Subject: Self-driving tote robot for our small-warehouse catalogue

We sell racking and totes from a catalogue to parts stores and small online shops. They keep asking for a robot that fetches totes from the rack and brings them to a packing bench. Please design one: a self-driving, tote-carrying robot that lifts. We plan on 200 a year.

Totes are 600 x 400 mm, 150 to 320 mm high, and weigh up to 30 kg. One trip should bring four. They stand on flat rack levels with the long side running into the rack and the front end flush with the rack face. There is 100 mm free between neighbours and 50 mm behind. Levels lie 450 to 1,600 mm above the floor, on both sides of the aisle.

Aisles are 1,100 mm between rack faces. At the aisle ends there is a clear circle of 1.8 m to turn in. Doorways limit the height to 2.5 m, and many sites have mezzanine floors, so keep the empty robot under 450 kg. Floors are dry concrete with steps of up to 5 mm at the joints. It should travel at 1.5 m/s or more with a full load.

People pick in the same aisles, so it must suit ISO 3691-4. One person must be able to push a dead robot out of the way. It should run four hours between charges and recharge itself from our 48 V, 40 A charger. Our customers have no service staff, so they must be able to change the battery with hand tools.

Our works is a sheet-metal and machine shop. It can pay for simple moulds and dies but not large press tools, and two fitters build each robot.

# The design

## What the aisle and the rack dictate

The far end of a tote lies 550 + 600 = 1,150 mm from the aisle's centreline. The robot must reach there on both sides without turning its base. Laden, it weighs about 390 + 4 x 30 = 510 kg. Dragging a tote takes 0.3 x 30 x 9.81 = 88 N.

| Choice | Taken | Rejected, and why |
|---|---|---|
| Hold on the tote | Arms beside it, fingers behind it | Forks underneath: 300 N x 0.85 m = 255 N m on stretched slides, and the flat levels leave no gap |
| Arm | Two stages of 425 mm | One stage: 850 travel + 166 of guide = 1,016 mm long; its corners sweep over 570 mm, and the half aisle is 550 |
| Serving both sides | The fork turns | Turning the base: 1,600 mm long in a 1,100 mm aisle |
| Carrying | Three shelves behind a mast, one tote in the fork | Four totes flat: 1,200 mm plus a fork sweeping 910 mm exceeds the 1.8 m circle |
| Drive | Two driven wheels at mid-length, four castors | Driven wheels at one end: the turning circle grows to about 3.2 m |

## Arms that drag and do not carry

The fingers reach 1,173 mm from the turning axis, 23 mm behind a flush tote. Inside the arms are 457 mm for a 400 mm tote. Their outermost nuts stand 74 mm beside the tote, leaving 26 mm to its neighbour.

A belt moves each middle arm. A second belt, anchored to the fork wall, moves the inner arm twice as far. The 400 W drive gives 780 N at the two main belts. Friction needs 2 x 88 = 176 N and the tray springs up to 170 N; the rest is for acceleration. Current is limited to 700 N a belt, so 350 N a finger while both share the pull. At a finger's tip that gives 350 x 81 / 78 mm³ = 363 MPa, so the fingers are heat-treated 42CrMo4. One jammed alone takes 700 N and 727 MPa; the steel yields at about 900. Each runs between two cheeks that take the pull; its servo only turns it.

The tray slides out 80 mm. The gap to the rack shrinks from 245 to 165 mm, and a tote's middle stays 135 mm behind the edge instead of 55. Two springs hold the tray out with 110 N against the 88 N drag.

## Lifting between two columns

Totes pass through the mast to the shelves, so nothing may stand in its middle. One shaft drives a belt in each column. A 1 kW servo at 25:1 gives 1,830 N and 480 mm/s. That holds 186 kg, so carriage and fork may weigh 156 kg beside the tote.

The fork hangs 488 mm ahead of the belts. With rollers 270 mm apart, each takes about 1,830 x 488 / 270 / 2 = 1.65 kN at rest. Braking with the fork raised adds 186 kg x 1.47 m/s² x 1.56 m = 427 N m to the standing 1,830 N x 0.566 m = 1,036 N m, about 730 N m a column. Six M10 hold each foot to a 12 mm pad. The three M8 in each column's end are weaker: the rear two pull 730 / 0.112 / 2 = 3.3 kN each, against some 17 kN of preload in class 8.8.

## Turning within the base's width

The fork's corners sweep 456 mm, inside the base's 500. A crossed-roller ring of 240 mm carries it, in a seat milled after welding. A 200 W servo through 20:1 and a 5:1 belt gives 55 N m, enough for 5 rad/s² on 11 kg m². A full tote is 1.3 of that. The ring's hollow middle takes the cables.

## Keeping the drive wheels on the floor

With four castors on a stiff frame, a fixed drive wheel would hang free over a dip. Each wheel therefore swings on a pin, with 10 mm of travel either way. The absorber presses it down with 1,700 N x 107 / 200 = 910 N. Braking forward unloads it, as the pin lies ahead and 85 mm up: 1,700 x 107 / (200 + 0.5 x 85) = 750 N. At a friction of 0.5, two wheels brake 510 kg at 1.47 m/s². Each 750 W servo at 15:1 gives 32 N m, 320 N at the tyre, and 1.8 m/s at 2,580 rpm.

## Pieces at 200 a year

| Pieces | Material and process | What it asks of the shape |
|---|---|---|
| Base, carriage, cantilever | S235 plate, laser-cut, welded, powder coated | Flat outlines; pin holes reamed and ring seat milled after welding |
| Skirts, shelves | DC01, 1.5 mm, cut, rolled or bent | One thickness, open bends |
| Columns, beams | 6061 and 6063 extrusions | Belt groove, roller track and screw ports in one constant section |
| Fork walls and arms | 6061 plate, 5 to 8 mm, laser-cut, anodised | Flat outlines; the walls are also tapped in their edges |
| Fork and head covers | 5052 sheet, bent or rolled | Simple curves |
| Decks | ABS, 4 mm, vacuum formed | 3 degrees of draft, openings routed |
| Scanner niches, button pods, caps, shelf corners | ABS, injection moulded | Small, drafted, even walls |
| Shafts, axles, pins | C45, turned | Seats ground on shafts and pivot pins |
| Tray | Stainless 304, 3 mm, bent | Flared guides, ramped mouth |
| Charging contacts | Copper, nickel plated, in a phenolic block | Flush underside |

Gearmotors, wheels, castors, absorbers, belts, rails, bearings, battery, drives and safety units are bought.

## Power, cables and stopping

The 48 V, 42 Ah battery holds 2,016 Wh. Two contacts under the tail meet the charger and stay dead until the battery switches them on.

Three cables serve the fork: power, control and Ethernet. They climb a duct behind the right column, run down a drag chain to the carriage and rise through the turning ring. A free length there takes up the turn.

Scanners at nose and tail, bumpers and three stop buttons feed a safety controller. From 1.8 m/s the robot needs 1.8² / (2 x 1.47) = 1.1 m to brake, once its controls have reacted; the full-speed scanner field is 1.5 m, which leaves them 0.4 / 1.8 = 0.22 s, and a laden stop within it is to be tested. A key frees the wheel brakes for pushing.

## Building and servicing

The fitters lower the wheel units into the welded base, then fit the lift shaft and electrics. The mast stands on two dowels, one in a slot, and the carriage slides in from above. Head, belts, covers and shelves follow. The fork's underframe is built on a bench, set on its ring, and then takes tray and arms.

To change the battery, one undoes the lowest shelf's twelve screws and the rear deck's four, and lifts both off. The switches stay on the frame, so the deck has only two lights to unplug.

## Check against the brief

| Target | Verdict |
|---|---|
| Four totes, 30 kg, 150 to 320 mm high | Sizes met: fingers suit totes from 120 mm; 368 mm from shelf floor to the beam above. For 30 kg, carriage and fork must be weighed and the shelf brackets worked out |
| Gaps of 100 and 50 mm, both sides | Met only with the robot centred: 74 mm beside and 36 mm behind, which leaves 26 and 14 mm for parking error |
| Levels 450 to 1,600 mm | Met: tray 400 to 1,792 mm |
| 1,100 mm aisle, 1.8 m circle, 2.5 m high | Met: 1,000 mm wide, 1.6 m circle, 2,268 mm |
| Under 450 kg | 390 kg estimated; to be weighed |
| 1.5 m/s laden | Not met in the aisles, where it must go slower; elsewhere 1.8 m/s set as top speed, to be tested |
| 5 mm steps | Wheel travel is 10 mm; castors to be tested |
| Four hours | Allows 504 W on average; to be tested |
| Self-charging, 48 V, 40 A | Contacts and charge port are laid out for it; docking to be tested |
| ISO 3691-4 | Not met: the lift can crush a hand on the deck, as told below. The standard also asks for 0.5 m free beside the robot where people walk, and 50 mm is left in the aisles, so the controller holds its speed there to what the standard allows in such hazard zones. The buyer must still be asked whether the longer trips will do; the rest is to be assessed |
| One person can push it | Brakes release; force to be tested |
| Battery change with hand tools | Met: 20 screws, the battery's own four included, but a shelf comes off first |
| 200 a year, simple tools, two fitters | Tools met; assembly time to be tested |

Weak spots still open:

- The 23 mm behind a tote must cover the robot's sideways parking error away from the rack, and the 14 mm behind the knuckles that towards it. The error must be measured before release.
- The arm belts' teeth bear an estimated 750 N against the 700 N limit; a jam test must confirm it, also with one finger jammed alone. One belt then takes 2 x 700 = 1,400 N, so the current limit must first be halved.
- The tray springs have little fatigue margin, so each lot's force is measured. Their hooks' life must be worked out too, and another spring chosen if it falls short.

One hazard I do not accept: at full buffer stroke the cantilever's flange passes 3 mm over the deck panel, and a hand there would be crushed. Within 100 mm of the deck the controller therefore lowers the lift at no more than 50 mm/s, which costs about a second at the lowest shelf. That alone does not save the hand. It takes a safety contact edge under the flange, cantilever arms, cross tube and carriage sides, and there is no room for one: an edge 15 mm high, like the bumpers', would rest on the panel as soon as the carriage meets its buffers. Before release, that room, the edge's lead to the safety controller and its give must be worked out. If the lift takes 0.1 s to react, it sinks another 50 x 0.1 = 5 mm before it even brakes, and the edge must give more than that. The model below does not yet have the edge or the room for it.

design.py (build123d, millimetres) builds the pieces and their assembly, and ends with product, the parts list, where each made piece names the folder of its shop programs. Part 1 of 6:

FILE: design.py
"""Tote-handling mobile robot: differential base, two-column mast, lifting and turning fork with telescopic arms, three shelves.

The base and the mast are drawn about the floor point between the drive wheels, nose toward -y, the robot's left toward +x.
The carriage and the fork are drawn about the fork's turning axis, with z = 0 on the underframe. Copy 1 of a pair is the left one.
"""

from functools import cache
from math import acos, asin, atan2, cos, degrees, hypot, pi, radians, sin, sqrt, tan

from build123d import *


# Threads, screw heads, keys and bearings
PITCH = {2: 0.4, 3: 0.5, 4: 0.7, 5: 0.8, 6: 1, 8: 1.25, 10: 1.5, 16: 2, 22: 1.5}
CLEAR = {2: 2.6, 3: 3.4, 4: 4.5, 5: 5.5, 6: 6.6, 8: 9, 10: 11, 16: 16.5, 22: 22.5}
CAP, BUTTON, SUNK = "ISO4762", "ISO7380", "ISO10642"
CAP_HEAD = {3: 5.5, 4: 7, 5: 8.5, 6: 10, 8: 13, 10: 16}
BUTTON_HEAD = {3: 5.7, 4: 7.6, 5: 9.5, 6: 10.5, 8: 14}
SUNK_HEAD = 2.24
SOCKET = {2: 1.3, 3: 2, 4: 2.5, 5: 3, 6: 4, 8: 5, 10: 6}
KEYS = {14: (5, 5, 3), 15: (5, 5, 3), 18: (6, 6, 3.5), 22: (6, 6, 3.5), 25: (8, 7, 4), 30: (8, 7, 4)}  # DIN 6885 by shaft: width, height, depth in the shaft
B2205, B6004, B6002 = (25, 52, 18, 33.6), (20, 42, 12, 27), (15, 32, 9, 20.4)  # bore, outside, width, inner ring
STANDOFF, CLINCH_HOLE = {3: 4.2, 5: 7.1}, 8.7
LOCK_NUT = {3: (5.5, 2.4, 4), 4: (7, 3.2, 5), 8: (13, 6.8, 9.2)}  # ISO 10511: across flats, hexagon's height, whole height
STANDOFF_L, DOWEL, GROMMET = 8, 8, 14
END_THREAD = 2.5  # depth of the thread in a shaft's end, in diameters
MOULD_WALL, MOULD_DRAFT = 3, 1
LEAD_IN, TIGHT = 0.5, 0.02  # chamfer at seats; interference of outer rings and dowels
TAKE_UP_SLOT, IDLER_SLOT, BELT_TAKE_UP = 5.8, 8.5, 6  # widths and travel of the slots in which the turn drive and the arms' rear idlers are set


def mirrored(points):
    return [*points, *[(-u, v) for u, v in points]]


def grid(us, vs):
    return [(u, v) for u in us for v in vs]


def square(u, v, across, along=None):
    along = along or across
    return grid((u - across / 2, u + across / 2), (v - along / 2, v + along / 2))


def ring(diameter, count, u=0, v=0, start=45):
    return [(u + diameter / 2 * cos(a), v + diameter / 2 * sin(a)) for a in (radians(start + 360 * k / count) for k in range(count))]


# Base: skin
HALF_WIDTH, CORNER_R, NOSE_R, NOSE_CENTRE, NOSE_ANGLE = 485, 115, 770, 15, 33
SKIN = 1.5
SKIRT_Z, NOTCH_Z, LEDGE_Z, RIM_Z = 30, 72, 130, 185
SKIRT_TOP = RIM_Z - 0.5  # leaves a seam under the decks' trimmed rims
END_Y, GROOVE, GROOVE_GAP = 450, 50, 89
NOTCH_Y, NOTCH_ANGLE, NOTCH_RAMP = (505, 615), 26, 52
DOCK_NOTCH_ANGLE, DOCK_NOTCH_Z = 12.5, 50  # the dock's shoes pass under the tail here
BUMPER_Z, BUMPER_T = (87, 116), 15
BUMPER_LEAD, PLATE_WAY, CHARGE_WAY, WEB_WAYS = (480, 101), (330, 480), (110, 692), [(-390, 150), (380, 150)]  # cable ways
DECK_T, DECK_DRAFT, DECK_EDGE, DECK_SEAM = 4, 3, 15, 137
FRONT_DECK_Z, DECK_KNEE, DECK_SLOPE = 255, -300, 2.5
REAR_DECK_Z, REAR_KNEE = 285, 400
RECESS_X, RECESS_Y, RECESS_Z, RECESS_DRAFT = 280, -595, 222, 35
HATCH = (-245, 245, -535, 60)
MAST_GAP = (381, 295)
HUMP_X, HUMP_Y, HUMP_Z, HUMP_R, HUMP_DRAFT = 335, 440, 390, 735, 12
FRONT_SLOT, REAR_SLOT, SLOT_SIZE = (385, -450), (372, 475), (80, 20)
PANEL_X, PANEL_T, PANEL_SLOT = 272, 3, (212, -110, 180, 18)
PANEL_SCREWS = mirrored([(228, -560), (228, 85)])
DECK_STOP, ISOLATOR, RESET = (436, -515), (392, 548), (358, 580)
ISOLATOR_D, RESET_D, SWITCH_GAP, SWITCH_PLATE_T = 44, 29, 2, 4
SWITCH_PLATE_TOP = REAR_DECK_Z - DECK_T - 1  # the switches stand on the frame and look through the rear deck, which lifts off over them
SWITCH_HEAD = REAR_DECK_Z - SWITCH_PLATE_TOP
DECK_OPENINGS = [(place, d + 2 * SWITCH_GAP) for switch, d in ((ISOLATOR, ISOLATOR_D), (RESET, RESET_D)) for place in mirrored([switch])]  # on the right: rescue socket and release key
LIGHT_Z, LIGHT_H, LIGHT_T, LIGHT_TAIL, LIGHT_LEAD = 206, 22, 3, 35, 6
END_SKIRT_SCREWS = [(470, 55), (520, 72)]
SIDE_SKIRT_SCREWS = grid((-400, 0, 400), (60, 160)) + mirrored([(340, 60)])

# Base: welded frame
PLATE, FLOOR_T, END_T, FRAME_Z = 6, 4, 8, 35
WEB_X, WEB_TOP, OUTER_TOP = 294, 214, 180
OUTER_X = HALF_WIDTH - SKIN - PLATE
END_PLATE_Z = LEDGE_Z - END_T
CROSS_WEB_Y, CROSS_WEB_Z = (-330, 109, 323), 104
PAD_T, PAD_X, PAD_Y = 12, (278, 430), (106, 326)
PAD_TOP = WEB_TOP + PAD_T
BAR_W, BAR_T, DECK_LUG_X, DECK_LUG_Y = 30, 4, 260, (-345, -180)
CABLE_RAIL_D, CABLE_RAILS = 10, mirrored([(80, 165)])
POST_D, POSTS = 14, mirrored([(412, 478), (378, 603)])
SCANNER_Y, SCANNER_FOOT, NICHE_Y = 740, 20, (-776, -728, -686)
NICHE_SCREWS = mirrored([(52, SCANNER_Y - SCANNER_FOOT)])
CASTOR, CASTOR_HOLES, CASTOR_D, CASTOR_W, CASTOR_TRAIL = (398, 590), (92, 50), 75, 58, 20
CASTOR_SCREWS = mirrored(square(*CASTOR, *CASTOR_HOLES))

# Wheel units
WHEEL_D, WHEEL_W, WHEEL_X, WHEEL_SHAFT, WHEEL_HUB_L = 200, 50, 390, 22, 38
AXLE = (0, WHEEL_D / 2)
WHEEL_TRAVEL, WHEEL_RATIO = 10, 15
SWING_X, SWING_T = 372, 12
PIVOT, STOP_PIN, HORN = (-200, 85), (-130, 85), (-75, 195)
SWING_ANGLE = degrees(asin(WHEEL_TRAVEL / -PIVOT[0]))
PIN_D, PIN_NECK, PIN_THREAD, PIN_PLAY = 20, 16, 20, 0.05  # both webs are reamed in line after welding
TUBE_D, TUBE_BORE, BUSH_D, BUSH_L, BUSH_FLANGE = 35, 23, 24, 20, 2
TUBE_L, TUBE_FLOAT, PIN_PAD_W, PIN_PAD_T, PIN_SHORT = 145, 0.3, 40, 8, 3
TUBE_X = WEB_X + PLATE + BUSH_FLANGE + TUBE_FLOAT
COLLAR_D, COLLAR_W, COLLAR_SLIT, COLLAR_SCREW = 40, 15, 1.5, (5, 15)
COLLAR_X = TUBE_X + TUBE_L + BUSH_FLANGE + TUBE_FLOAT  # set on the pin with a feeler gauge; the 5 beyond it take up the welded frame's error
ARM_PIVOT, ARM_TIP, ARM_STOP = (-305, 195), (-275, 191), (-284, 175)
LUG_T, SLEEVE_D, SLEEVE_L = 8, 16, 22
ABSORBER_L = hypot(HORN[0] - ARM_TIP[0], HORN[1] - ARM_TIP[1])
SEAT_GAP = 40
WHEEL_GEARBOX_L, WHEEL_GEARBOX_PILOT, BIG_MOTOR_L = 110, 80, 160
BIG_MOTOR, SMALL_MOTOR = (80, 70, 19), (60, 50, 14)  # servo flange, pilot, shaft
WHEEL_GEARBOX_HOLES = ring(100, 4)
WASHER_T, WIDE_WASHER_T = 3, 1.6

# Electrics in the base: place, body size
TRAY_Z, TRAY_T = FRAME_Z + FLOOR_T + 8, 4
TRAY_SCREWS = mirrored([(268, -420), (268, -102)])
COMPUTER, CONVERTER, RELAY = ((-165, -360), (170, 100, 55)), ((0, -360), (120, 75, 35)), ((102, -360), (68, 100, 110))
DRIVES, DRIVE_SIZE = [(-205, -190), (-90, -190), (25, -190)], (100, 150, 40)
CONTACTORS, CONTACTOR_SIZE = [(170, -360), (232, -360)], (50, 56, 65)
DRIVE_FUSES, TERMINALS, GYRO = ((238, -190), (36, 80, 35)), ((238, -282), (56, 40, 30)), ((150, -140), (40, 40, 20))
FUSE, CHOPPER = ((268, 560), (36, 80, 35)), ((120, 330), (100, 160, 60))
RELEASE = ((-40, 330), (60, 90, 50))
SOUNDER = ((-FUSE[0][0], -FUSE[0][1]), (44, FUSE[1][1], 40))  # on the fuse's holes in the other end plate
CONVERTER_FUSE, FORK_FUSE = [((x, -140), (24, 60, 28)) for x in (195, 100)]
BASE_BOARD = (150, -235)
BOARD_SIZE, BOARD_R, BOARD_HOLES = (100, 70, 1.6), 3, (90, 60)
BOARD_PLUGS = {"supply": (-34, 24), "bus": (-14, 24), "input 1": (10, 24), "input 2": (30, 24), "output 1": (-22, -24), "output 2": (2, -24), "output 3": (34, -24)}
FLANGE, FLANGE_T = 12, 3
BATTERY_Y, BATTERY_SIZE, BATTERY_BUS = 570, (420, 190, 205), (45, 65)
BATTERY_SCREWS = mirrored([(228, BATTERY_Y - 65), (228, BATTERY_Y + 65)])
CAMERA_Z, CAMERA_FOOT, CAMERA_SIZE, BRIDGE_T = 112, 59, (56, 56, 45), 3
CONTACT_SIZE, CONTACT_Z, LUG_REACH, CABLE_LUG_T = (40, 80, 8), 37, 12, 1.5
CONTACT_X, CONTACT_Y = CHARGE_WAY[0], CHARGE_WAY[1] - LUG_REACH
CONTACT_BLOCK, CONTACT_POSTS = (320, 90, 10), mirrored(grid((147,), (CONTACT_Y - 15, CONTACT_Y + 30)))
CONTACT_RAMP, CONTACT_RISE, CONTACT_PLAY, POST_RECESS = 20, 14, 0.2, 19  # the ramp takes shoes that stand up to 14 above the contacts
CONTACT_POST_L = END_PLATE_Z - CONTACT_Z - CONTACT_BLOCK[2]
CONTACT_SCREWS = mirrored(grid((CONTACT_X,), (CONTACT_Y - 31, CONTACT_Y + 31)))

# Mast
COLUMN_X, COLUMN_Y, COLUMN_W, COLUMN_D, COLUMN_WALL = 316, 140, 58, 152, 4
FOOT_T = 12
COLUMN_Z, COLUMN_TOP = PAD_TOP + FOOT_T, 2100
COLUMN_OUT = COLUMN_X + COLUMN_W
ROLLER_D, ROLLER_W, ROLLER_Y, ROLLER_PLAY, CHANNEL, TRACK_LIP = 62, 18, 191, 0.6, 14, (8, 6)
PEEP, PEEP_D, PEEP_COVER = (210, 1832), 14, (20, 1802, 1895)  # the belt's return run is plucked through this hole to check its tension
PEEP_SCREWS = grid((PEEP[0],), (PEEP[1] - 20, PEEP[1] + 20))
WIRE_Y, WIRE_W, WIRE_DEPTH = 196, 24, 7
PORTS, LEAD_WAY, COAX_WAY = [(348, 161), (327, 252), (363, 252)], (341, 265), (356, 278)
FOOT_BOLTS, FOOT_DOWELS = [(326, 120), (326, 312), *grid((410,), (120, 184, 248, 312))], [(368, 120), (368, 312)]
FOOT_FLOAT, DOWEL_FIT, DOWEL_LEAD = 4, 0.03, 1  # the left foot stands on one dowel; the right one finds its place along a slot
BEAM_Y, BEAM_D, BEAM_H, SLOT_PITCH = 275, 30, 90, 30  # 30 x 90 profile with 8 mm slots
BEAM_PITCH, HEAD_WAY = 460, 14
BEAM_Z = [365 + BEAM_PITCH * k for k in range(4)]
SLOT_ROWS = (-SLOT_PITCH, 0, SLOT_PITCH)
BEAM_SCREWS = [(BEAM_Y, z + row) for z in BEAM_Z for row in SLOT_ROWS]
COVER_FOOT_ROWS = (272, 292)
COVER_SCREWS = [*grid((170, 220, 270), COVER_FOOT_ROWS), *grid((170, 220), (COLUMN_TOP - 12,))]
POD_Z, POD_H, POD_W, POD_BASE, POD_TOP, POD_TAB, POD_WALL = 1505, 36, 64, 83, 38, 3, 3.5
POD_SCREWS = square(0, 0, 38, 186)
SWITCH_SIZE, SWITCH_Y, SWITCH_Z, SWITCH_LEAD = (34, 60, 36), 260, (268, 1996), 7  # each sensor trips 12 short of its buffer
GUIDE_Y, GUIDE_W, GUIDE_Z = 152, 56, (256, 1400)
GUIDE_SCREWS = grid((GUIDE_Y + 23,), (420, 900, 1320))
DUCT_X, DUCT_W, DUCT_D, DUCT_WALL, DUCT_Z = 345, 50, 30, 2, (280, 1448)
DUCT_SCREWS = grid((-DUCT_X,), (470, 900, 1400))
CHAIN_X, CHAIN_W, CHAIN_H, CHAIN_Z, CHAIN_R = -402, 44, 25, (590, 1284), 51

# Lift drive
LIFT_RANGE, LIFT_RATIO = (-232, 1160), 25
SHAFT_Y, SHAFT_Z, IDLER_Z = 178, 150, 2160
SHAFT_D, SHAFT_SHOULDER, SHAFT_END = 30, 304, 363
BELT_X, BELT_W, BELT_T, LIFT_PULLEY_D, LIFT_PULLEY_W, LIFT_TEETH = 348, 25, 2.5, 75, 32, 30  # HTD 8M
BELT_SLOTS = [(BELT_X - 17, BELT_X + 17, y - 7, y + 7) for y in (SHAFT_Y - 39, SHAFT_Y + 39)]
HOUSING_D, HOUSING_BOSS, HOUSING_FLANGE, HOUSING_PILOT = 88, 62, 8.5, 4
HOUSING_HOLES, LIFT_GEARBOX_HOLES = ring(75, 4, start=0), square(0, 0, 92)
SHAFT_FLOAT, CIRCLIP = 2, (55, 2, 2.15)  # DIN 472 for a bore of 52: groove, thickness, groove's width
TORQUE_ARM_T, TORQUE_PIN, TORQUE_BUSH = 8, (SHAFT_Y + 112, SHAFT_Z), (25, 16)
LIFT_BOX_X = TORQUE_ARM_T / 2 + TORQUE_BUSH[1] / 2 - WEB_X
LIFT_BOX, LIFT_BOX_L, LIFT_NECK = 116, 110, 100
LIFT_KEYS = [(SHAFT_D, 50, LIFT_BOX_X + LIFT_BOX_L / 2), (B2205[0], 28, 1 - BELT_X), (B2205[0], 28, BELT_X - 1)]  # shaft, length, place
LIFT_SPACER = BELT_X - LIFT_PULLEY_W / 2 - SHAFT_SHOULDER - B2205[2]  # a plain ring between pulley and bearing
CHEEK_T, CHEEK_GAP, CHEEK_TOP, TENSION, SHIM_T = 12, 37, 2198, 24, 2
CHEEK_Z, AXLE_D, AXLE_HALF = (CHEEK_GAP + CHEEK_T) / 2, B6004[0] - 0.02, CHEEK_GAP / 2 + CHEEK_T + 2
LIFT_BUFFER, BUFFER_D, BUFFER_L, STOP_POST_L = (295, 196), 25, 30, 90

# Head
HEAD_Y, HEAD_X, HEAD_HALF, HEAD_T, HEAD_Z = COLUMN_Y + COLUMN_D / 2, 382, 115, 4, 2020
SHROUD_X, SHROUD_BAND, SHROUD_TOP, SHROUD_R = 392, 2096, 2222, 70
HOOD_X, HOOD_Z, HOOD_TOP = 374, 2078, 2268
HOOD_HALF = HEAD_HALF + STANDOFF_L + SKIN
HOOD_SCREWS, SHROUD_SCREWS = mirrored([(325, 2190), (305, 2090)]), mirrored([(255, 2030), (180, 2084)])
CAP_SCREW, CAP_PILOT, BOSS_D = (HOOD_X - 4, 2212), 2.8, 7
LAMP_Z, LAMP_SIZE, LAMP_HOLES = 2244, (110, 24, 6), (-42, 42)
LAMP_SCREWS = grid(LAMP_HOLES, (LAMP_Z,))
ANTENNA_Y, ANTENNA_SIZE, CAP_LEAD = 85, (50, 22, 6), 8  # a flat antenna beside each lamp, outside the head's metal

# Shelves
SHELF_X, SHELF_Y, RIM_H, SHELF_R = 222, (146, 760), 45, 35
LIP_H, LIP_RAMP, LIP_LEAD, LIP_X = 7, 30, 45, 208  # a tote is pushed over the front lip and stays behind it when the robot brakes
SHELF_Z = [z + BEAM_H / 2 for z in BEAM_Z[:3]]
SHELF_BOLTS = grid((105, 135), SLOT_ROWS)
BRACKET_X, BRACKET_T = (92, 152), 3
CORNER_STUD = 16
HOUSING_X, HOUSING_SCREWS = 274, mirrored([(230, BEAM_Z[0] - SLOT_PITCH)])

# Carriage and cantilever
FORK_Y, FORK_Z = -350, 616
FORK = Pos(0, FORK_Y, FORK_Z)
SIDE_X, SIDE_T, SIDE_Z, SIDE_FRONT, SIDE_RELIEF = 290, 10, (-128, 204), 360, (490, -112)
ROLLERS = grid((ROLLER_Y - FORK_Y,), (-97, 173))
FLAG_W, FLAG_Z = 10, 232  # reaches past the upper buffer to the limit sensor
FACE_Y, FACE_T, FACE_X, FACE_Z = 400, 10, (190, 276), (-144, -30)
FACE_SCREWS = grid((228, 260), (-48, -90, -132))
CROSS_TUBE, CROSS_TUBE_WALL, CROSS_TUBE_Z = (40, 60), 3, -66  # passes the shelves with over 25 for fingers (ISO 13854)
BELT_BACK = SHAFT_Y - LIFT_PULLEY_D / 2 - BELT_T - FORK_Y
CLAMP_Z, CLAMP_L, CLAMP_HOLES = 75, 120, grid((-16.5, 16.5), (-40, 0, 40))
GUARD_X, GUARD_Y, GUARD_Z, GUARD_H = 372, 355, 88, 224
GUARD_SCREWS = grid((385,), (GUARD_Z - 85, GUARD_Z + 85))
CHAIN_END_Y, CHAIN_END_Z = GUIDE_Y - 2 * CHAIN_R - FORK_Y, 145
BEAM_ARM_X, BEAM_ARM_T, TURN_PLATE_T, TURN_PLATE_X = 196, 8, 12, 212
TIE_D, HARNESS_X, HARNESS_Y = 8, -335, 372  # the fork's cables go down outside the right carriage side, clear of the arms

# Fork turn
TURN_RANGE, TURN_RATIO, TURN_TEETH = 95, 20, (110, 22)  # HTD 8M
RING_Z, RING_BORE, RING_D, RING_H, RING_SPLIT = -44, 115, 240, 28, 177
SEAT_D, SEAT_DEPTH = RING_D + 0.05, 2
TURN_PLATE_TOP = RING_Z + SEAT_DEPTH
TURN_PLATE_Z = TURN_PLATE_TOP - TURN_PLATE_T
OUTER_BOLTS, INNER_BOLTS, PULLEY_BOLTS = ring(217, 12, start=15), ring(139, 12, start=15), ring(256, 6, start=0)
FIXED_D, SMALL_D = [8 * teeth / pi - 1.37 for teeth in TURN_TEETH]
FIXED_H, FIXED_FACE, FIXED_FLANGE = 32, 18, 286
GAP_DEPTH, GAP_MOUTH, GAP_FLOOR, GAP_TIP_R, GAP_ROOT_R = 3.6, 5.7, 4.8, 0.8, 2.6  # HTD 8M tooth gap
GROOVE_8M, GROOVE_5M = 2 * GAP_ROOT_R, 3.2
TURN_BELT_Z, TURN_BELT_W, THIN_BELT_T, TURN_MOTOR_Y = -26, 15, 1.5, -383.5  # for a belt of 1328
HUB_D, HUB_BORE, HUB_PILOT, HUB_EASE = 159, 100, 4, 4
STOP_R, STOP_D = 178, 25
LOCK_HOLE, CLAMP_DOWN, HOME_SENSOR = (-160, 200), mirrored([(120, -95)]), (0, 200)
SMALL_GEARBOX_L, SMALL_MOTOR_L, TURN_GEARBOX_PILOT, TURN_GEARBOX_HOLES = 95, 130, 40, ring(52, 4)
TURN_COLLAR, TURN_SHAFT_END, TURN_KEY_L = 5, 33, 25
MOTOR_SLIDE, MOTOR_SLIDE_HOLES = (108, 64, 6), square(0, 0, 94, 44)
NIP_T, NIP_Y, NIP_GAP, NIP_SCREWS = 15, (-360, -98), 6, [(0, -320), *mirrored([(80, -150)])]

# Fork
FRAME_T, FORK_REAR, COVER_T = 8, 302, 2
FORK_NOSE_R, FORK_NOSE_CENTRE = 500, 60
COVER_Z, STEP_Z, UPPER_X, LOWER_X = (-16, 289), (82, 106), 305.5, 320
WALL_T, WALL_Y, WALL_H = 8, (-330, 300), 283
WALL_X = UPPER_X - COVER_T - WALL_T
WALL_POSTS, WALL_POST_SIZE, POST_FOOT, POST_ROWS = (-100, 70, 240), (12, 40, 78), 11, (24, 66)  # the posts brace each wall inside its cover's lower band
WALL_SCREWS = grid((WALL_X + WALL_T / 2,), (-300, *WALL_POSTS, 285))
POST_SCREWS = grid(WALL_POSTS, POST_ROWS)
POST_FEET = grid((WALL_X + WALL_T + WALL_POST_SIZE[0] / 2,), [y + way * POST_FOOT for y in WALL_POSTS for way in (-1, 1)])
UPPER_SCREWS, LOWER_SCREWS = grid((-235, -155, 270), (272,)), grid((-244, -203), (-FRAME_T / 2,))
RIB_T, RIB_SCREWS = 4, grid((WALL_X + WALL_T / 2,), (-321, -303))
BULKHEAD_Y, BULKHEAD_T, BULKHEAD_X, FORK_WAY_X = -296, 4, 222, -84
TUNNEL, TUNNEL_SIZE, TUNNEL_FLANGE, TUNNEL_T = Rot(0, 0, -16), (50, 10.5), 12, 1  # the cables' cover under the tray
TUNNEL_ENDS, TUNNEL_HOLES = (-260, 215), mirrored(grid((TUNNEL_SIZE[0] / 2 + 8,), (-235, -105, 105, 195)))
TUNNEL_SCREWS = [tuple((TUNNEL * Pos(*p)).position)[:2] for p in TUNNEL_HOLES]
BULKHEAD_SCREWS = grid((-190, 0, 190), (-278,))
FORK_DRIVES, FORK_DRIVE_SIZE, FORK_BOARD = [(-175, 115), (-90, 115)], (70, 110, 30), (-140, 230)
FORK_TERMINALS, FORK_SWITCH = ((-12, 120), (40, 80, 24)), ((52, 160), (45, 70, 24))
EYE, EYE_SIZE, SENSOR, SENSOR_SIZE = (0, 248), (90, 28, 25), (62, 60), (32, 20, 12)
RACK_EYE, RACK_EYE_SIZE, ARM_SENSOR, ARM_SENSOR_L, SENSOR_NUT_T = (0, 288), (90, 24, 26), (88, 125), 35, 3

# Arms, fingers and tray
STROKE, SHELF_STROKE, ARM_RATIO, ARM_TEETH, DOUBLING_TEETH = 425, 391, 15, 28, 16  # AT5
RAIL_L, RAIL_W, RAIL_STACK, RAIL_GRIP = 620, 15, 28, 9.7  # HGR15 rail with HGH15CA blocks
RAIL_HOLES = [35 + 60 * k for k in range(10)]
BLOCK_L, BLOCK_W, BLOCK_HOLES, BLOCK_PITCH = 61, 34, 26, 105
MIDDLE_T, INNER_T = 6, 5
MIDDLE_X = WALL_X - RAIL_STACK - MIDDLE_T
INNER_X = MIDDLE_X - RAIL_STACK - INNER_T
ARM_TIP_Y, ARM_Z, MIDDLE_TOP, IDLER_EAR = 322, 49, 170, (284, 184)
RAIL_1, RAIL_2 = (-320, 119), (ARM_TIP_Y - RAIL_L, 74)
BLOCKS_1, BLOCKS_2 = [[(y + BLOCK_PITCH * k, z) for k in (0, 1)] for y, z in ((-277, RAIL_1[1]), (-257, RAIL_2[1]))]
END_STOP_D, END_STOP_OFF = 12, 14
END_STOPS_1, END_STOPS_2 = [[(y, a[1] + way * END_STOP_OFF) for way in (1, -1) for y in (a[0] - (BLOCK_L + END_STOP_D) / 2, b[0] + STROKE + (BLOCK_L + END_STOP_D) / 2)]
                            for a, b in (BLOCKS_1, BLOCKS_2)]
ARM_SHAFT, ARM_SHAFT_D, ARM_SHOULDER, ARM_SHAFT_END = (-316, 30), 18, 246, 289.5
ARM_BOX, ARM_BOX_L, ARM_BOX_X, ARM_BOX_HOLES, ARM_NECK, HYPOID_OFFSET, ARM_MOTOR_L = 60, 60, 131, 44, 70, 12, 150
ARM_BOX_SCREWS = square(ARM_BOX_X, ARM_SHAFT[0], ARM_BOX_HOLES)
ARM_KEYS = [(ARM_SHAFT_D, 32, ARM_BOX_X), (B6002[0], 22, -275), (B6002[0], 22, 275)]
ARM_SPACER, ARM_HUB_D = 5, 32
PILLOW_X, PILLOW_T, PILLOW_W, PILLOW_H, PILLOW_WAY = 244, 14, 46, 52, 28
PILLOW_SEAT = ARM_SHOULDER + B6002[2] - PILLOW_X
PILLOW_SCREWS = grid((PILLOW_X + PILLOW_T / 2,), (ARM_SHAFT[0] - 16, ARM_SHAFT[0] + 16))
ARM_PULLEY_D, DOUBLING_D = [round(5 * teeth / pi - 1.22, 1) for teeth in (ARM_TEETH, DOUBLING_TEETH)]
ARM_BELT_W, DOUBLING_BELT_W, BELT_OFF = 16, 10, 13  # each belt lies so far off a face of the middle arm
FAR_OFF = RAIL_STACK - BELT_OFF
REAR_IDLER, DOUBLING_IDLERS = (276.5, ARM_SHAFT[1]), [(-292.5, 167), (302.5, 167)]  # for belts of 1325 and 1270
RETURN_STUD_L, IDLER_STUD_L, IDLER_SHOULDER, IDLER_WASHER_T = 20, 12, 22, 1.6  # short studs and thin nuts on the middle arm pass the guide rollers' studs by 6.5
LINK_Y, LINK_SIZE, LINK_HOLES, GRIP_T = -217, (26, 70, 12), 28, 6
ARM_GRIPS, DOUBLING_GRIPS, DOUBLING_CLAMP_W = square(0, 0, 20, 50), square(0, 0, 15, 50), 22  # seven teeth hold each end of a belt
MAIN_GRIP_Z = ARM_SHAFT[1] + ARM_PULLEY_D / 2 + THIN_BELT_T  # links and anchors lie on the belts' backs, the toothed clamps inside the loops
INNER_GRIP_Z = DOUBLING_IDLERS[0][1] - DOUBLING_D / 2 - THIN_BELT_T
ANCHOR_Y, ANCHOR_W, ANCHOR_H = 242, *LINK_SIZE[1:]
ANCHOR_Z = DOUBLING_IDLERS[0][1] + DOUBLING_D / 2 + THIN_BELT_T
ANCHOR_SCREWS = grid((ANCHOR_Y - 22, ANCHOR_Y + 22), (ANCHOR_Z + ANCHOR_H / 2,))
CLIP_AXIS, CLIP_TAB, CLIP_T, ANCHOR_CLIP = 3, 8, 1.5, 10  # clips for the fingers' leads
CLIP_SPACER = FAR_OFF - CLIP_AXIS
SHEAVE_D, FINGER_LEAD = 64, 4
SHEAVE = (-275, ANCHOR_Z + ANCHOR_H + CLIP_AXIS + SHEAVE_D / 2)
ARM_CLIP, LEAD_SLOT = (-215, SHEAVE[1] + SHEAVE_D / 2 - CLIP_TAB), (-135, 190, 100, 6)
FINGER_OFF, FINGER_Z, FINGER_L, FINGER_W, FINGER_T = 14, 119, 95, 16, 5.4  # for totes from 120 high
KNUCKLE_SIZE, KNUCKLE_CHEEK, KNUCKLE_SLOT = (30, 25, 45), 12.5, 5.5  # the finger is a running fit between the cheeks
KNUCKLE_Y, KNUCKLE_DEPTH, KNUCKLE_BORE = ARM_TIP_Y + 1 - KNUCKLE_CHEEK, FINGER_OFF + FINGER_W / 2 + 0.5, 6.2
KNUCKLE_SCREWS = grid((KNUCKLE_Y + 5,), (FINGER_Z - 12, FINGER_Z + 12))
SERVO_D, SERVO_L, SERVO_HOLES = 25, 58, 35
ARM_RIB_SIZE, ARM_RIB_WALL, ARM_RIB_Y, RIB_GROMMET = (20, 30), 3, (-255, 235), 10  # a tube stiffens each inner arm in line with its finger
ARM_RIB_SCREWS = grid(range(-235, ARM_RIB_Y[1], 75), (FINGER_Z,))
PUSH_Y, PUSH_T, PUSH_Z, PUSH_SCREWS = -287, 3, (95, 160), grid((-262,), (110, 145))
TRAY_TRAVEL, SLIDE_X, SLIDE_Y, SLIDE_L, SLIDE_H = 80, 130, -235, 470, 13  # MGN12 rail with MGN12H blocks
SLIDE_SCREWS = mirrored(grid((SLIDE_X,), [SLIDE_Y + 10 + 100 * k for k in range(5)]))
SLIDE_BLOCKS = mirrored(grid((SLIDE_X,), (-195, 125)))
TOTE_TRAY_X, TOTE_TRAY_Y, TOTE_TRAY_T = 220, (-282, 305), 3
TRAY_GUIDE_H, FLARE_L, FLARE_ANGLE, RAMP_L, RAMP_ANGLE = 30, 36, 20, 22, 15  # the mouth leads in any tote that the arms admit
EAR_X, EAR_Y, TAB_L = 258, (-270, -240), 45
TRAY_CATCH = (EAR_Y[1] + END_STOP_D / 2, SLIDE_H + TOTE_TRAY_T / 2)
TRAY_STOPS = grid((232,), (EAR_Y[0] - END_STOP_D / 2, EAR_Y[1] + TRAY_TRAVEL + END_STOP_D / 2))
SPRING_X, SPRING_Y, SPRING_D, SPRING_WIRE, SPRING_Z = 180, (-260, 280), 11, 1.6, 6.5
SPRING_L, SPRING_FREE, SPRING_COILS, SPRING_TENSION = SPRING_Y[1] - SPRING_Y[0] - 4, 370, 220, 24  # together they hold the tray out with 110 N


# Sketches and features that several pieces use
def outline(corners, plane=Plane.XY):
    """A face through corners (u, v) or (u, v, radius)."""
    if sum(a[0] * b[1] - a[1] * b[0] for a, b in zip(corners, corners[1:] + corners[:1])) < 0:
        corners = corners[::-1]
    points, runs = [Vector(c[0], c[1]) for c in corners], []
    for k, (corner, p) in enumerate(zip(corners, points)):
        radius = corner[2] if len(corner) > 2 else 0
        a, b = (points[k - 1] - p).normalized(), (points[(k + 1) % len(points)] - p).normalized()
        half = acos(max(-1, a.dot(b))) / 2
        runs.append([p + a * (radius / tan(half)), p + (a + b).normalized() * (radius / sin(half) - radius), p + b * (radius / tan(half))] if radius else [p])
    edges = []
    for run, following in zip(runs, runs[1:] + runs[:1]):
        if len(run) == 3:
            edges.append(Edge.make_three_point_arc(*run))
        if (run[-1] - following[0]).length > 1e-6:
            edges.append(Edge.make_line(run[-1], following[0]))
    return plane * Face(Wire(edges))


def rect(u0, u1, v0, v1, radius=0, plane=Plane.XY):
    return outline([(u0, v0, radius), (u1, v0, radius), (u1, v1, radius), (u0, v1, radius)], plane)


def slot(u, v, length, width, plane=Plane.XY):
    """A round-ended slot along v."""
    return rect(u - width / 2, u + width / 2, v - length / 2, v + length / 2, width / 2, plane)


def slot_across(u, v, length, width, plane=Plane.XY):
    """A round-ended slot along u."""
    return rect(u - length / 2, u + length / 2, v - width / 2, v + width / 2, width / 2, plane)


def folded(line, t, plane=Plane.XY, inner=None):
    """The section of a bent sheet. One face follows the line and the metal lies to its left; a corner may state its own radius."""
    points = [Vector(p[0], p[1]) for p in line]
    ways = [(b - a).normalized() for a, b in zip(points, points[1:])]
    near, far = [], []
    for given, p, a, b in zip(line, points, ways[:1] + ways, ways + ways[-1:]):
        turn = a.cross(b).Z
        q = p + Vector(-a.Y - b.Y, a.X + b.X) * (t / (1 + a.dot(b)))
        radius = given[2] if len(given) > 2 else (inner or t) + t * (turn > 0)
        bent = abs(turn) > 1e-9
        near.append((p.X, p.Y, radius * bent))
        far.append((q.X, q.Y, (radius - t if turn > 0 else radius + t) * bent))
    return outline(near + far[::-1], plane)


def spin(profile, mode=Mode.ADD, at=Location()):
    """Revolves (diameter, z) corners about z."""
    revolve(at * outline([(d / 2, z, *r) for d, z, *r in profile], Plane.XZ), Axis.Z.located(at), mode=mode)


def steps(*rows, bore=0):
    """The profile of a stepped shaft from rows (diameter, from, to)."""
    return [(bore, rows[0][1]), *[p for d, z0, z1 in rows for p in ((d, z0), (d, z1))], (bore, rows[-1][2])]


def cut(face, depth=None):
    """Cuts a face through the piece, or so deep behind itself."""
    extrude(face, -depth if depth else 3000, both=not depth, mode=Mode.SUBTRACT)


def holes(plane, points, d, depth=None):
    with Locations(*[plane.location * Pos(*p) for p in points]):
        Cylinder(d / 2, depth or 6000, align=(Align.CENTER, Align.CENTER, Align.MAX if depth else Align.CENTER), mode=Mode.SUBTRACT)


def blind_taps(plane, points, m, depth):
    holes(plane, points, m, depth)
    holes(plane, points, round(m - PITCH[m] + 0.01, 1), depth + 2 * PITCH[m])


def sunk_holes(plane, points, m, depth=None):
    holes(plane, points, CLEAR[m], depth)
    with Locations(*[plane.location * Pos(*p) for p in points]):
        Cone(CLEAR[m] / 2, SUNK_HEAD * m / 2, (SUNK_HEAD * m - CLEAR[m]) / 2, align=(Align.CENTER, Align.CENTER, Align.MAX), mode=Mode.SUBTRACT)


def block(x0, x1, y0, y1, z0, z1, radius=0, mode=Mode.ADD):
    extrude(rect(x0, x1, y0, y1, radius, Plane.XY.offset(z0)), z1 - z0, mode=mode)


def key_seat(shaft, length, z):
    width, height, depth = KEYS[shaft]
    extrude(slot(0, z, length, width, Plane.YZ.offset(shaft / 2 - depth)), height, mode=Mode.SUBTRACT)


def keyed_bore(shaft):
    width, height, depth = KEYS[shaft]
    holes(Plane.XY, [(0, 0)], shaft)
    cut(rect(0, shaft / 2 - depth + height + 0.3, -width / 2, width / 2))


def shifted(points, u, v):
    return [(a + u, b + v) for a, b in points]


def below(z):
    """The plane at height z seen from below, for features that go up; its v is -y."""
    return Plane((0, 0, z), x_dir=(1, 0, 0), z_dir=(0, 0, -1))


def flipped(points):
    return [(u, -v, *r) for u, v, *r in points]


def aim(at, way, up=None):
    """The place at a point with its z along way; its x points up where it can."""
    return Plane(at, x_dir=up or ((1, 0, 0) if abs(way[2]) > 0.9 else (0, 0, 1)), z_dir=way).location


def end_line(inset=0, half=HALF_WIDTH, corner=CORNER_R, radius=NOSE_R, angle=NOSE_ANGLE):
    """The corners of the base's rounded tail, so far inside its skin."""
    apex = NOSE_CENTRE + (radius - inset) / cos(radians(angle))
    knee = apex - (half - inset) * tan(radians(angle))
    return [(half - inset, knee, corner - inset), (0, apex, radius - inset), (inset - half, knee, corner - inset)]


def end_plan(start, inset=0):
    return [(HALF_WIDTH - inset, start), *end_line(inset), (inset - HALF_WIDTH, start)]


def flange_holes(place, size):
    """The two fixing holes of an electrical unit, in flanges at its ends."""
    return [(place[0], place[1] + way * (size[1] + FLANGE) / 2) for way in (-1, 1)]


BASE_UNITS = [COMPUTER, CONVERTER, RELAY, DRIVE_FUSES, TERMINALS, CONVERTER_FUSE, FORK_FUSE, GYRO, *[(p, DRIVE_SIZE) for p in DRIVES], *[(p, CONTACTOR_SIZE) for p in CONTACTORS]]
BASE_UNIT_SCREWS = [p for unit in BASE_UNITS for p in flange_holes(*unit)]
FORK_UNIT_SCREWS = [p for unit in (*[(place, FORK_DRIVE_SIZE) for place in FORK_DRIVES], FORK_TERMINALS, FORK_SWITCH) for p in flange_holes(*unit)]
CAMERA_FEET = grid((0,), (-CAMERA_FOOT, CAMERA_FOOT))
CAMERA_SCREWS = flange_holes((0, 0), CAMERA_SIZE)
SWITCH_SCREWS = [p for z in SWITCH_Z for p in grid((SWITCH_Y - 20, SWITCH_Y + 20), (z,))]
CHAIN_SCREWS = grid((CHAIN_X - 12, CHAIN_X + 12), (CHAIN_Z[1] + 60,))
CHAIN_END_SCREWS = grid((CHAIN_X - 12, CHAIN_X + 12), (CHAIN_END_Z,))
STOP_ANGLE = radians(TURN_RANGE) + 2 * asin(STOP_D / 2 / STOP_R)
TURN_STOPS = mirrored([(STOP_R * sin(STOP_ANGLE), STOP_R * cos(STOP_ANGLE))])
HOME_SCREWS, RACK_EYE_SCREWS = mirrored([(10, HOME_SENSOR[1])]), mirrored([(38, RACK_EYE[1])])
RAIL_1_SCREWS, RAIL_2_SCREWS = [[(y + s, z) for s in RAIL_HOLES[1::2]] for y, z in (RAIL_1, RAIL_2)]
BLOCK_1_SCREWS, BLOCK_2_SCREWS = [[p for b in blocks for p in square(*b, BLOCK_HOLES)] for blocks in (BLOCKS_1, BLOCKS_2)]
MAIN_LINK_SCREWS, INNER_LINK_SCREWS = [grid((LINK_Y - LINK_HOLES / 2, LINK_Y + LINK_HOLES / 2), (z,)) for z in (MAIN_GRIP_Z + LINK_SIZE[2] / 2, INNER_GRIP_Z - LINK_SIZE[2] / 2)]
TOTE_TRAY_SCREWS = [p for b in SLIDE_BLOCKS for p in square(*b, 20)]
EYE_SCREWS, SENSOR_SCREWS = mirrored([(38, EYE[1])]), grid((SENSOR[0] - 11, SENSOR[0] + 11), (SENSOR[1],))
DECK_STOP_PLACE = Pos(*DECK_STOP, FRONT_DECK_Z - (DECK_KNEE - DECK_STOP[1]) * tan(radians(DECK_SLOPE))) * Rot(DECK_SLOPE, 0, 0)


# The base's welded frame
def make_floor_plate():
    with BuildPart() as plate:
        extrude(rect(-WEB_X, WEB_X, -END_Y, END_Y), FLOOR_T)
        holes(Plane.XY, [(0, 0)], 70)
        holes(Plane.XY, TRAY_SCREWS + CAMERA_FEET + flange_holes(*CHOPPER) + flange_holes(*RELEASE), 4)
    return plate.part


def make_inner_web():
    with BuildPart() as web:
        motor_way = [(58, WEB_TOP), (58, 43, 15), (-58, 43, 15), (-58, WEB_TOP)]
        extrude(outline([(-END_Y, SKIRT_Z), (END_Y, SKIRT_Z), (END_Y, LEDGE_Z), (620, LEDGE_Z), (620, 150), (470, WEB_TOP), *motor_way,
                         (-590, WEB_TOP), (-590, LEDGE_Z), (-END_Y, LEDGE_Z)], Plane.YZ), PLATE)
        holes(Plane.YZ, [PIVOT, STOP_PIN], PIN_NECK)
        holes(Plane.YZ, [(SHAFT_Y, SHAFT_Z)], HOUSING_BOSS + 0.3)
        holes(Plane.YZ, shifted(HOUSING_HOLES, SHAFT_Y, SHAFT_Z), 5)
        holes(Plane.YZ, [TORQUE_PIN], CLEAR[8])
        holes(Plane.YZ, WEB_WAYS, 70)
    return web.part


def make_outer_web():
    with BuildPart() as web:
        end = [(NOTCH_Y[0], FRAME_Z), (540, 70), (540, END_PLATE_Z), (END_Y, END_PLATE_Z), (END_Y, OUTER_TOP)]
        half, bottom, radius = 56, 94, 50  # the way for the lift's pulley and bearing, well rounded because the web carries the mast here
        pulley_way = [(SHAFT_Y + half, OUTER_TOP), (SHAFT_Y + half, bottom, radius), (SHAFT_Y - half, bottom, radius), (SHAFT_Y - half, OUTER_TOP)]
        extrude(outline([*end, *pulley_way, *[(-y, z) for y, z in end[::-1]]], Plane.YZ), PLATE)
        holes(Plane.YZ, [PIVOT, STOP_PIN], PIN_D)
        holes(Plane.YZ, SIDE_SKIRT_SCREWS + mirrored(END_SKIRT_SCREWS), 5)
        holes(Plane.YZ, mirrored([BUMPER_LEAD]), GROMMET)
    return web.part


def make_pin_pad():
    """Thickens the outer web, so that both pins bear fully wherever welding leaves it."""
    with BuildPart() as pad:
        extrude(slot_across((PIVOT[0] + STOP_PIN[0]) / 2, PIVOT[1], STOP_PIN[0] - PIVOT[0] + PIN_PAD_W, PIN_PAD_W, Plane.YZ), PIN_PAD_T)
        holes(Plane.YZ, [PIVOT, STOP_PIN], PIN_D)
    return pad.part


def make_bulkhead():
    with BuildPart() as wall:
        extrude(rect(-OUTER_X, OUTER_X, FRAME_Z, END_PLATE_Z, 0, Plane.XZ), -PLATE)
    return wall.part


def make_end_plate():
    with BuildPart() as plate:
        extrude(outline(end_plan(END_Y, SKIN + 0.2)), END_T)
        cut(rect(-185, 185, 505, 650, 20))
        holes(Plane.XY, CASTOR_SCREWS + BATTERY_SCREWS, 8)
        holes(Plane.XY, CONTACT_POSTS, 6)
        holes(Plane.XY, NICHE_SCREWS, 5)
        holes(Plane.XY, flange_holes(*FUSE), 4)
        holes(Plane.XY, mirrored([PLATE_WAY, CHARGE_WAY]), GROMMET)
    return plate.part


def make_groove_wall():
    with BuildPart() as wall:
        line = [(OUTER_X + PLATE - 1, END_Y + SKIN), (HALF_WIDTH - GROOVE, END_Y + SKIN), *end_line(GROOVE)[:2], end_line(GROOVE)[2][:2]]
        extrude(folded(line, SKIN), (SKIRT_TOP - LEDGE_Z) / 2, both=True)
        with Locations(Pos(0, NOSE_CENTRE) * Rot(0, 0, -degrees(asin(GROOVE_GAP / (NOSE_R - GROOVE - SKIN))))):
            Box(1000, 2000, 100, align=(Align.MAX, Align.CENTER, Align.CENTER), mode=Mode.SUBTRACT)
    return wall.part


def make_cross_web():
    with BuildPart() as web:
        span = OUTER_X - WEB_X - PLATE
        extrude(outline([(0, CROSS_WEB_Z), (span, CROSS_WEB_Z), (span, OUTER_TOP), (span - 45, WEB_TOP), (0, WEB_TOP)], Plane.XZ), PLATE / 2, both=True)
    return web.part


def make_absorber_lug():
    with BuildPart() as lug:
        root = CROSS_WEB_Y[0] + PLATE / 2
        extrude(outline([(root, 120), (root + 15, 120), (-266, 165, 8), (-266, 178), (-290, WEB_TOP - 2, 8), (root, WEB_TOP - 2)], Plane.YZ), LUG_T)
        holes(Plane.YZ, [ARM_PIVOT], CLEAR[8])
        holes(Plane.YZ, [ARM_STOP], DOWEL - TIGHT)
    return lug.part


def make_mast_pad():
    with BuildPart() as pad:
        (x0, x1), (y0, y1), y = PAD_X, PAD_Y, LIFT_BUFFER[1]
        extrude(outline([(WEB_X, y0), (x1, y0, 6), (x1, y1, 6), (WEB_X, y1), (WEB_X, y + 30), (x0, y + 14, 6), (x0, y - 14, 6), (WEB_X, y - 30)]), PAD_T)
        cut(rect(BELT_SLOTS[0][0], BELT_SLOTS[0][1], BELT_SLOTS[0][2], BELT_SLOTS[1][3], 6))
        holes(Plane.XY, PORTS[1:], 18)
        holes(Plane.XY, [LEAD_WAY, COAX_WAY], GROMMET)
        holes(Plane.XY, FOOT_BOLTS, 10)
        holes(Plane.XY, FOOT_DOWELS, DOWEL - TIGHT)
        holes(Plane.XY, [LIFT_BUFFER], 6)
    return pad.part


def make_deck_bar():
    with BuildPart() as bar:
        extrude(rect(-WEB_X - PLATE, WEB_X + PLATE, -BAR_W / 2, BAR_W / 2), BAR_T)
        holes(Plane.XY, mirrored([(PANEL_SCREWS[0][0], 0)]), 4)
    return bar.part


def make_deck_lug():
    """Props the deck panel's edge between the deck bars."""
    with BuildPart() as lug:
        extrude(rect(DECK_LUG_X, WEB_X + PLATE, -BAR_W / 2, BAR_W / 2, 2), BAR_T)
    return lug.part


def make_cable_rail():
    """The harness is tied to it, between and beside the wheel motors, which rise and fall."""
    with BuildPart() as rail:
        spin(steps((CABLE_RAIL_D, -WEB_X, WEB_X)))
    return rail.part


def make_deck_post():
    with BuildPart() as post:
        height = REAR_DECK_Z - DECK_T - LEDGE_Z
        spin(steps((POST_D, 0, height)))
        blind_taps(Plane.XY.offset(height), [(0, 0)], 5, 12)
    return post.part

def make_switch_plate():
    """Carries two switches between the deck posts, so that no power cable ends on the deck."""
    with BuildPart() as plate:
        (x0, y0), (x1, y1), edge = *POSTS[:2], POST_D / 2 + 6
        front, inner = ISOLATOR[1] - ISOLATOR_D / 2 - 4, RESET[0] - RESET_D / 2 - 4
        extrude(outline([(x0 - edge, y0 - edge, 8), (x0 + edge, y0 - edge, 8), (x0 + edge, RESET[1] - 15, 20), (x1 + edge, y1 + edge, 8), (inner, y1 + edge, 8),
                         (inner, RESET[1] - 20, 12), (ISOLATOR[0] - 20, front, 12), (x0 - edge, front - 15, 8)]), SWITCH_PLATE_T)
        holes(Plane.XY, POSTS[:2], POST_D + 0.3)
        holes(Plane.XY, [ISOLATOR, RESET], CLEAR[22])
    return plate.part


# The base's skin
def make_end_skirt():
    with BuildPart() as skirt:
        extrude(folded(end_plan(END_Y + 0.5), SKIN, Plane.XY.offset(SKIRT_Z)), LEDGE_Z - SKIRT_Z)
        for side in (1, -1):  # a notch at each castor
            extrude(outline([(NOTCH_Y[0], SKIRT_Z), (NOTCH_Y[1], NOTCH_Z), (640, NOTCH_Z), (640, 0), (NOTCH_Y[0], 0)], Plane.YZ.offset(side * HALF_WIDTH)), 45, both=True, mode=Mode.SUBTRACT)
            ramp = Plane(Pos(0, NOSE_CENTRE) * Rot(0, 0, -side * NOTCH_ANGLE) * Plane.XZ.offset(-NOSE_R).location)
            extrude(outline([(side * u, z) for u, z in ((-NOTCH_RAMP, 0), (-NOTCH_RAMP, SKIRT_Z), (NOTCH_RAMP, NOTCH_Z), (135, NOTCH_Z), (135, 0))], ramp), 80, both=True, mode=Mode.SUBTRACT)
        holes(Plane.YZ, END_SKIRT_SCREWS, CLEAR[5])
        holes(Plane.YZ, [BUMPER_LEAD], 8)
    return skirt.part


def make_tail_skirt():
    """The end skirt with a notch across both charging lanes."""
    with BuildPart() as skirt:
        add(make_end_skirt())
        centre = Pos(0, NOSE_CENTRE)
        notch = centre * Rot(0, 0, -DOCK_NOTCH_ANGLE) * rect(NOSE_R - 10, NOSE_R + 10, 0, DOCK_NOTCH_Z, 0, Plane.YZ)
        revolve(notch, Axis.Z.located(centre), 2 * DOCK_NOTCH_ANGLE, mode=Mode.SUBTRACT)
    return skirt.part


def make_side_skirt():
    with BuildPart() as skirt:
        extrude(rect(-END_Y, END_Y, SKIRT_Z, SKIRT_TOP, 2, Plane.YZ), SKIN)
        holes(Plane.YZ, SIDE_SKIRT_SCREWS, CLEAR[5])
    return skirt.part


def make_bumper():
    with BuildPart() as bumper:
        extrude(folded(end_plan(END_Y + 2, -BUMPER_T), BUMPER_T, Plane.XY.offset(BUMPER_Z[0])), BUMPER_Z[1] - BUMPER_Z[0])
        skin = outline(end_plan(0, -BUMPER_T / 2))
        fillet([e for e in bumper.edges() if e.length > BUMPER_T + 0.1 and abs(e.tangent_at(0.5).Z) < 0.1 and not skin.is_inside(((e @ 0.5).X, (e @ 0.5).Y, 0))], 5)
    return bumper.part


@cache
def front_deck_body(wall=0.0, bottom=RIM_Z, end=DECK_SEAM - 1):
    """The front deck as a solid; with wall, the room inside it."""
    with BuildPart() as body:
        inset = wall / cos(radians(DECK_DRAFT)) - (RIM_Z - bottom) * tan(radians(DECK_DRAFT))
        extrude(outline(flipped(end_plan(-400, inset)), Plane.XY.offset(bottom)), 300 - bottom, taper=DECK_DRAFT)
        knee = DECK_KNEE + wall * tan(radians(DECK_SLOPE / 2))
        cut(outline([(500, FRONT_DECK_Z - wall), (knee, FRONT_DECK_Z - wall, 600 - wall), (knee - 600, FRONT_DECK_Z - wall - 600 * tan(radians(DECK_SLOPE))), (knee - 600, 400), (500, 400)], Plane.YZ))
        block(-600, 600, end, 600, 0, 400, mode=Mode.SUBTRACT)
        fillet([e for e in body.edges() if e.bounding_box().min.Z > RECESS_Z and e.bounding_box().min.Y < end - 1 and abs(e.bounding_box().size.X - 2 * HALF_WIDTH) > 50], DECK_EDGE - wall)
        grow = wall * tan(radians(45 - RECESS_DRAFT / 2))
        extrude(rect(-RECESS_X - grow, RECESS_X + grow, RECESS_Y - grow, 400, 25 + grow, Plane.XY.offset(RECESS_Z - wall)), 60, taper=-RECESS_DRAFT, mode=Mode.SUBTRACT)
        for low, high, radius in ((RECESS_Z + 8, 400, 9 - wall), (RIM_Z, RECESS_Z + 1, 4 + wall)):  # the recess's rim, then its foot
            fillet([e for e in body.edges() if abs((e @ 0.5).X) < RECESS_X + 40 and RECESS_Y - 40 < (e @ 0.5).Y < end - 1
                    and low < e.bounding_box().min.Z and e.bounding_box().max.Z < high and (low > RECESS_Z or abs((e @ 0.5).Z + wall - RECESS_Z) < 0.01)], radius)
    return body.part


def make_front_deck():
    with BuildPart() as deck:
        add(front_deck_body())
        add(front_deck_body(DECK_T, RIM_Z - 10, DECK_SEAM + 10), mode=Mode.SUBTRACT)
        cut(rect(*HATCH, 15))
        for x, y in mirrored([FRONT_SLOT]):
            cut(slot(x, y, *SLOT_SIZE))
        holes(Plane.XY, PANEL_SCREWS, CLEAR[6])
        holes(Plane(DECK_STOP_PLACE), [(0, 0)], CLEAR[22])
        for place in corner_places(-1):
            holes(Plane(place * aim((0, 0, LIGHT_Z), (0, 1, 0))).offset(CORNER_R + 5), [(0, 0)], LIGHT_LEAD, 20)
    return deck.part


@cache
def rear_deck_body(wall=0.0, bottom=RIM_Z, end=DECK_SEAM):
    """The rear deck with its battery hump as a solid; with wall, the room inside it."""
    with BuildPart() as body:
        inset = wall / cos(radians(DECK_DRAFT)) - (RIM_Z - bottom) * tan(radians(DECK_DRAFT))
        extrude(outline(end_plan(-100, inset), Plane.XY.offset(bottom)), 320 - bottom, taper=DECK_DRAFT)
        slope = atan2(REAR_DECK_Z - FRONT_DECK_Z, REAR_KNEE - DECK_SEAM)
        knee = REAR_KNEE + wall * tan(slope / 2)
        cut(outline([(900, REAR_DECK_Z - wall), (knee, REAR_DECK_Z - wall, 400 - wall), (knee - 600, REAR_DECK_Z - wall - 600 * tan(slope)), (knee - 600, 400), (900, 400)], Plane.YZ))
        block(-600, 600, -200, end, 0, 400, mode=Mode.SUBTRACT)
        fillet([e for e in body.edges() if e.bounding_box().min.Z > RECESS_Z and e.bounding_box().max.Y > end + 1 and abs(e.bounding_box().size.X - 2 * HALF_WIDTH) > 50], DECK_EDGE - wall)
        shrink = wall * tan(radians(45 - HUMP_DRAFT / 2))
        plan = [(HUMP_X - shrink, HUMP_Y + shrink, 50 - shrink), *end_line(shrink, HUMP_X, 50, HUMP_R, 24), (shrink - HUMP_X, HUMP_Y + shrink, 50 - shrink)]
        extrude(outline(plan, Plane.XY.offset(REAR_DECK_Z - wall)), HUMP_Z - REAR_DECK_Z, taper=HUMP_DRAFT)
        fillet(body.edges().group_by(Axis.Z)[-1], DECK_EDGE - wall)
        fillet(max((f for f in body.faces() if f.inner_wires()), key=lambda f: f.area).inner_wires()[0].edges(), 5 + wall)
    return body.part


def mast_gap():
    """The rear deck's opening for the mast. It is notched for the cable duct and the chain guide, so that the deck lifts off past them."""
    (x, y), duct, guide = MAST_GAP, DUCT_W / 2 + 3, COLUMN_OUT + SKIN + GUIDE_W + 4
    way = [(duct - DUCT_X, y, 2), (duct - DUCT_X, y + DUCT_D, 6), (-x, y + DUCT_D, 6)]
    return outline([(-guide, DECK_SEAM - 30), (x, DECK_SEAM - 30), (x, y, 6), *way, (-x, GUIDE_Y + 19, 2), (-guide, GUIDE_Y + 19, 6)])


def make_rear_deck():
    with BuildPart() as deck:
        add(rear_deck_body())
        add(rear_deck_body(DECK_T, RIM_Z - 10, DECK_SEAM - 10), mode=Mode.SUBTRACT)
        cut(mast_gap())
        for x, y in mirrored([REAR_SLOT]):
            cut(slot(x, y, *SLOT_SIZE))
        holes(Plane.XY, POSTS, CLEAR[6])
        for place, d in DECK_OPENINGS:
            holes(Plane.XY, [place], d)
        for place in corner_places(1):
            holes(Plane(place * aim((0, 0, LIGHT_Z), (0, 1, 0))).offset(CORNER_R + 5), [(0, 0)], LIGHT_LEAD, 20)
    return deck.part


def corner_places(end):
    """The centres of the two rounded corners at the nose (-1) or the tail (1), each with its y along the bisector."""
    x, knee, radius = end_line()[0]
    turn = 90 - NOSE_ANGLE
    y = knee - radius * tan(radians(turn / 2))
    return [Rot(0, 0, 90 - 90 * end) * Pos(side * (x - radius), y) * Rot(0, 0, -side * (90 - turn / 2)) for side in (end, -end)]


def make_corner_light():
    with BuildPart() as light:
        half = (90 - NOSE_ANGLE) / 2
        wall = [(CORNER_R - (z - RIM_Z) * tan(radians(DECK_DRAFT)), z) for z in (LIGHT_Z - LIGHT_H / 2, LIGHT_Z + LIGHT_H / 2)]
        section = outline([*wall, *[(r + LIGHT_T, z) for r, z in wall[::-1]]], Plane.YZ)
        revolve(section, Axis.Z, half)
        extrude(Rot(0, 0, half) * section, -LIGHT_TAIL)
        mirror(about=Plane.YZ)
        reach = (CORNER_R - 2) * sin(radians(half)) + LIGHT_TAIL * cos(radians(half))
        extrude(rect(-reach, reach, LIGHT_Z - LIGHT_H / 2 + 0.5, LIGHT_Z + LIGHT_H / 2 - 0.5, 10, Plane.XZ), -200, mode=Mode.INTERSECT)
    return light.part


def make_deck_panel():
    with BuildPart() as panel:
        extrude(rect(-PANEL_X, PANEL_X, RECESS_Y + 8, DECK_SEAM - 2, 20), PANEL_T)
        for x, y in mirrored([PANEL_SLOT[:2]]):
            cut(slot(x, y, *PANEL_SLOT[2:]))
        holes(Plane.XY, PANEL_SCREWS, CLEAR[5])
    return panel.part
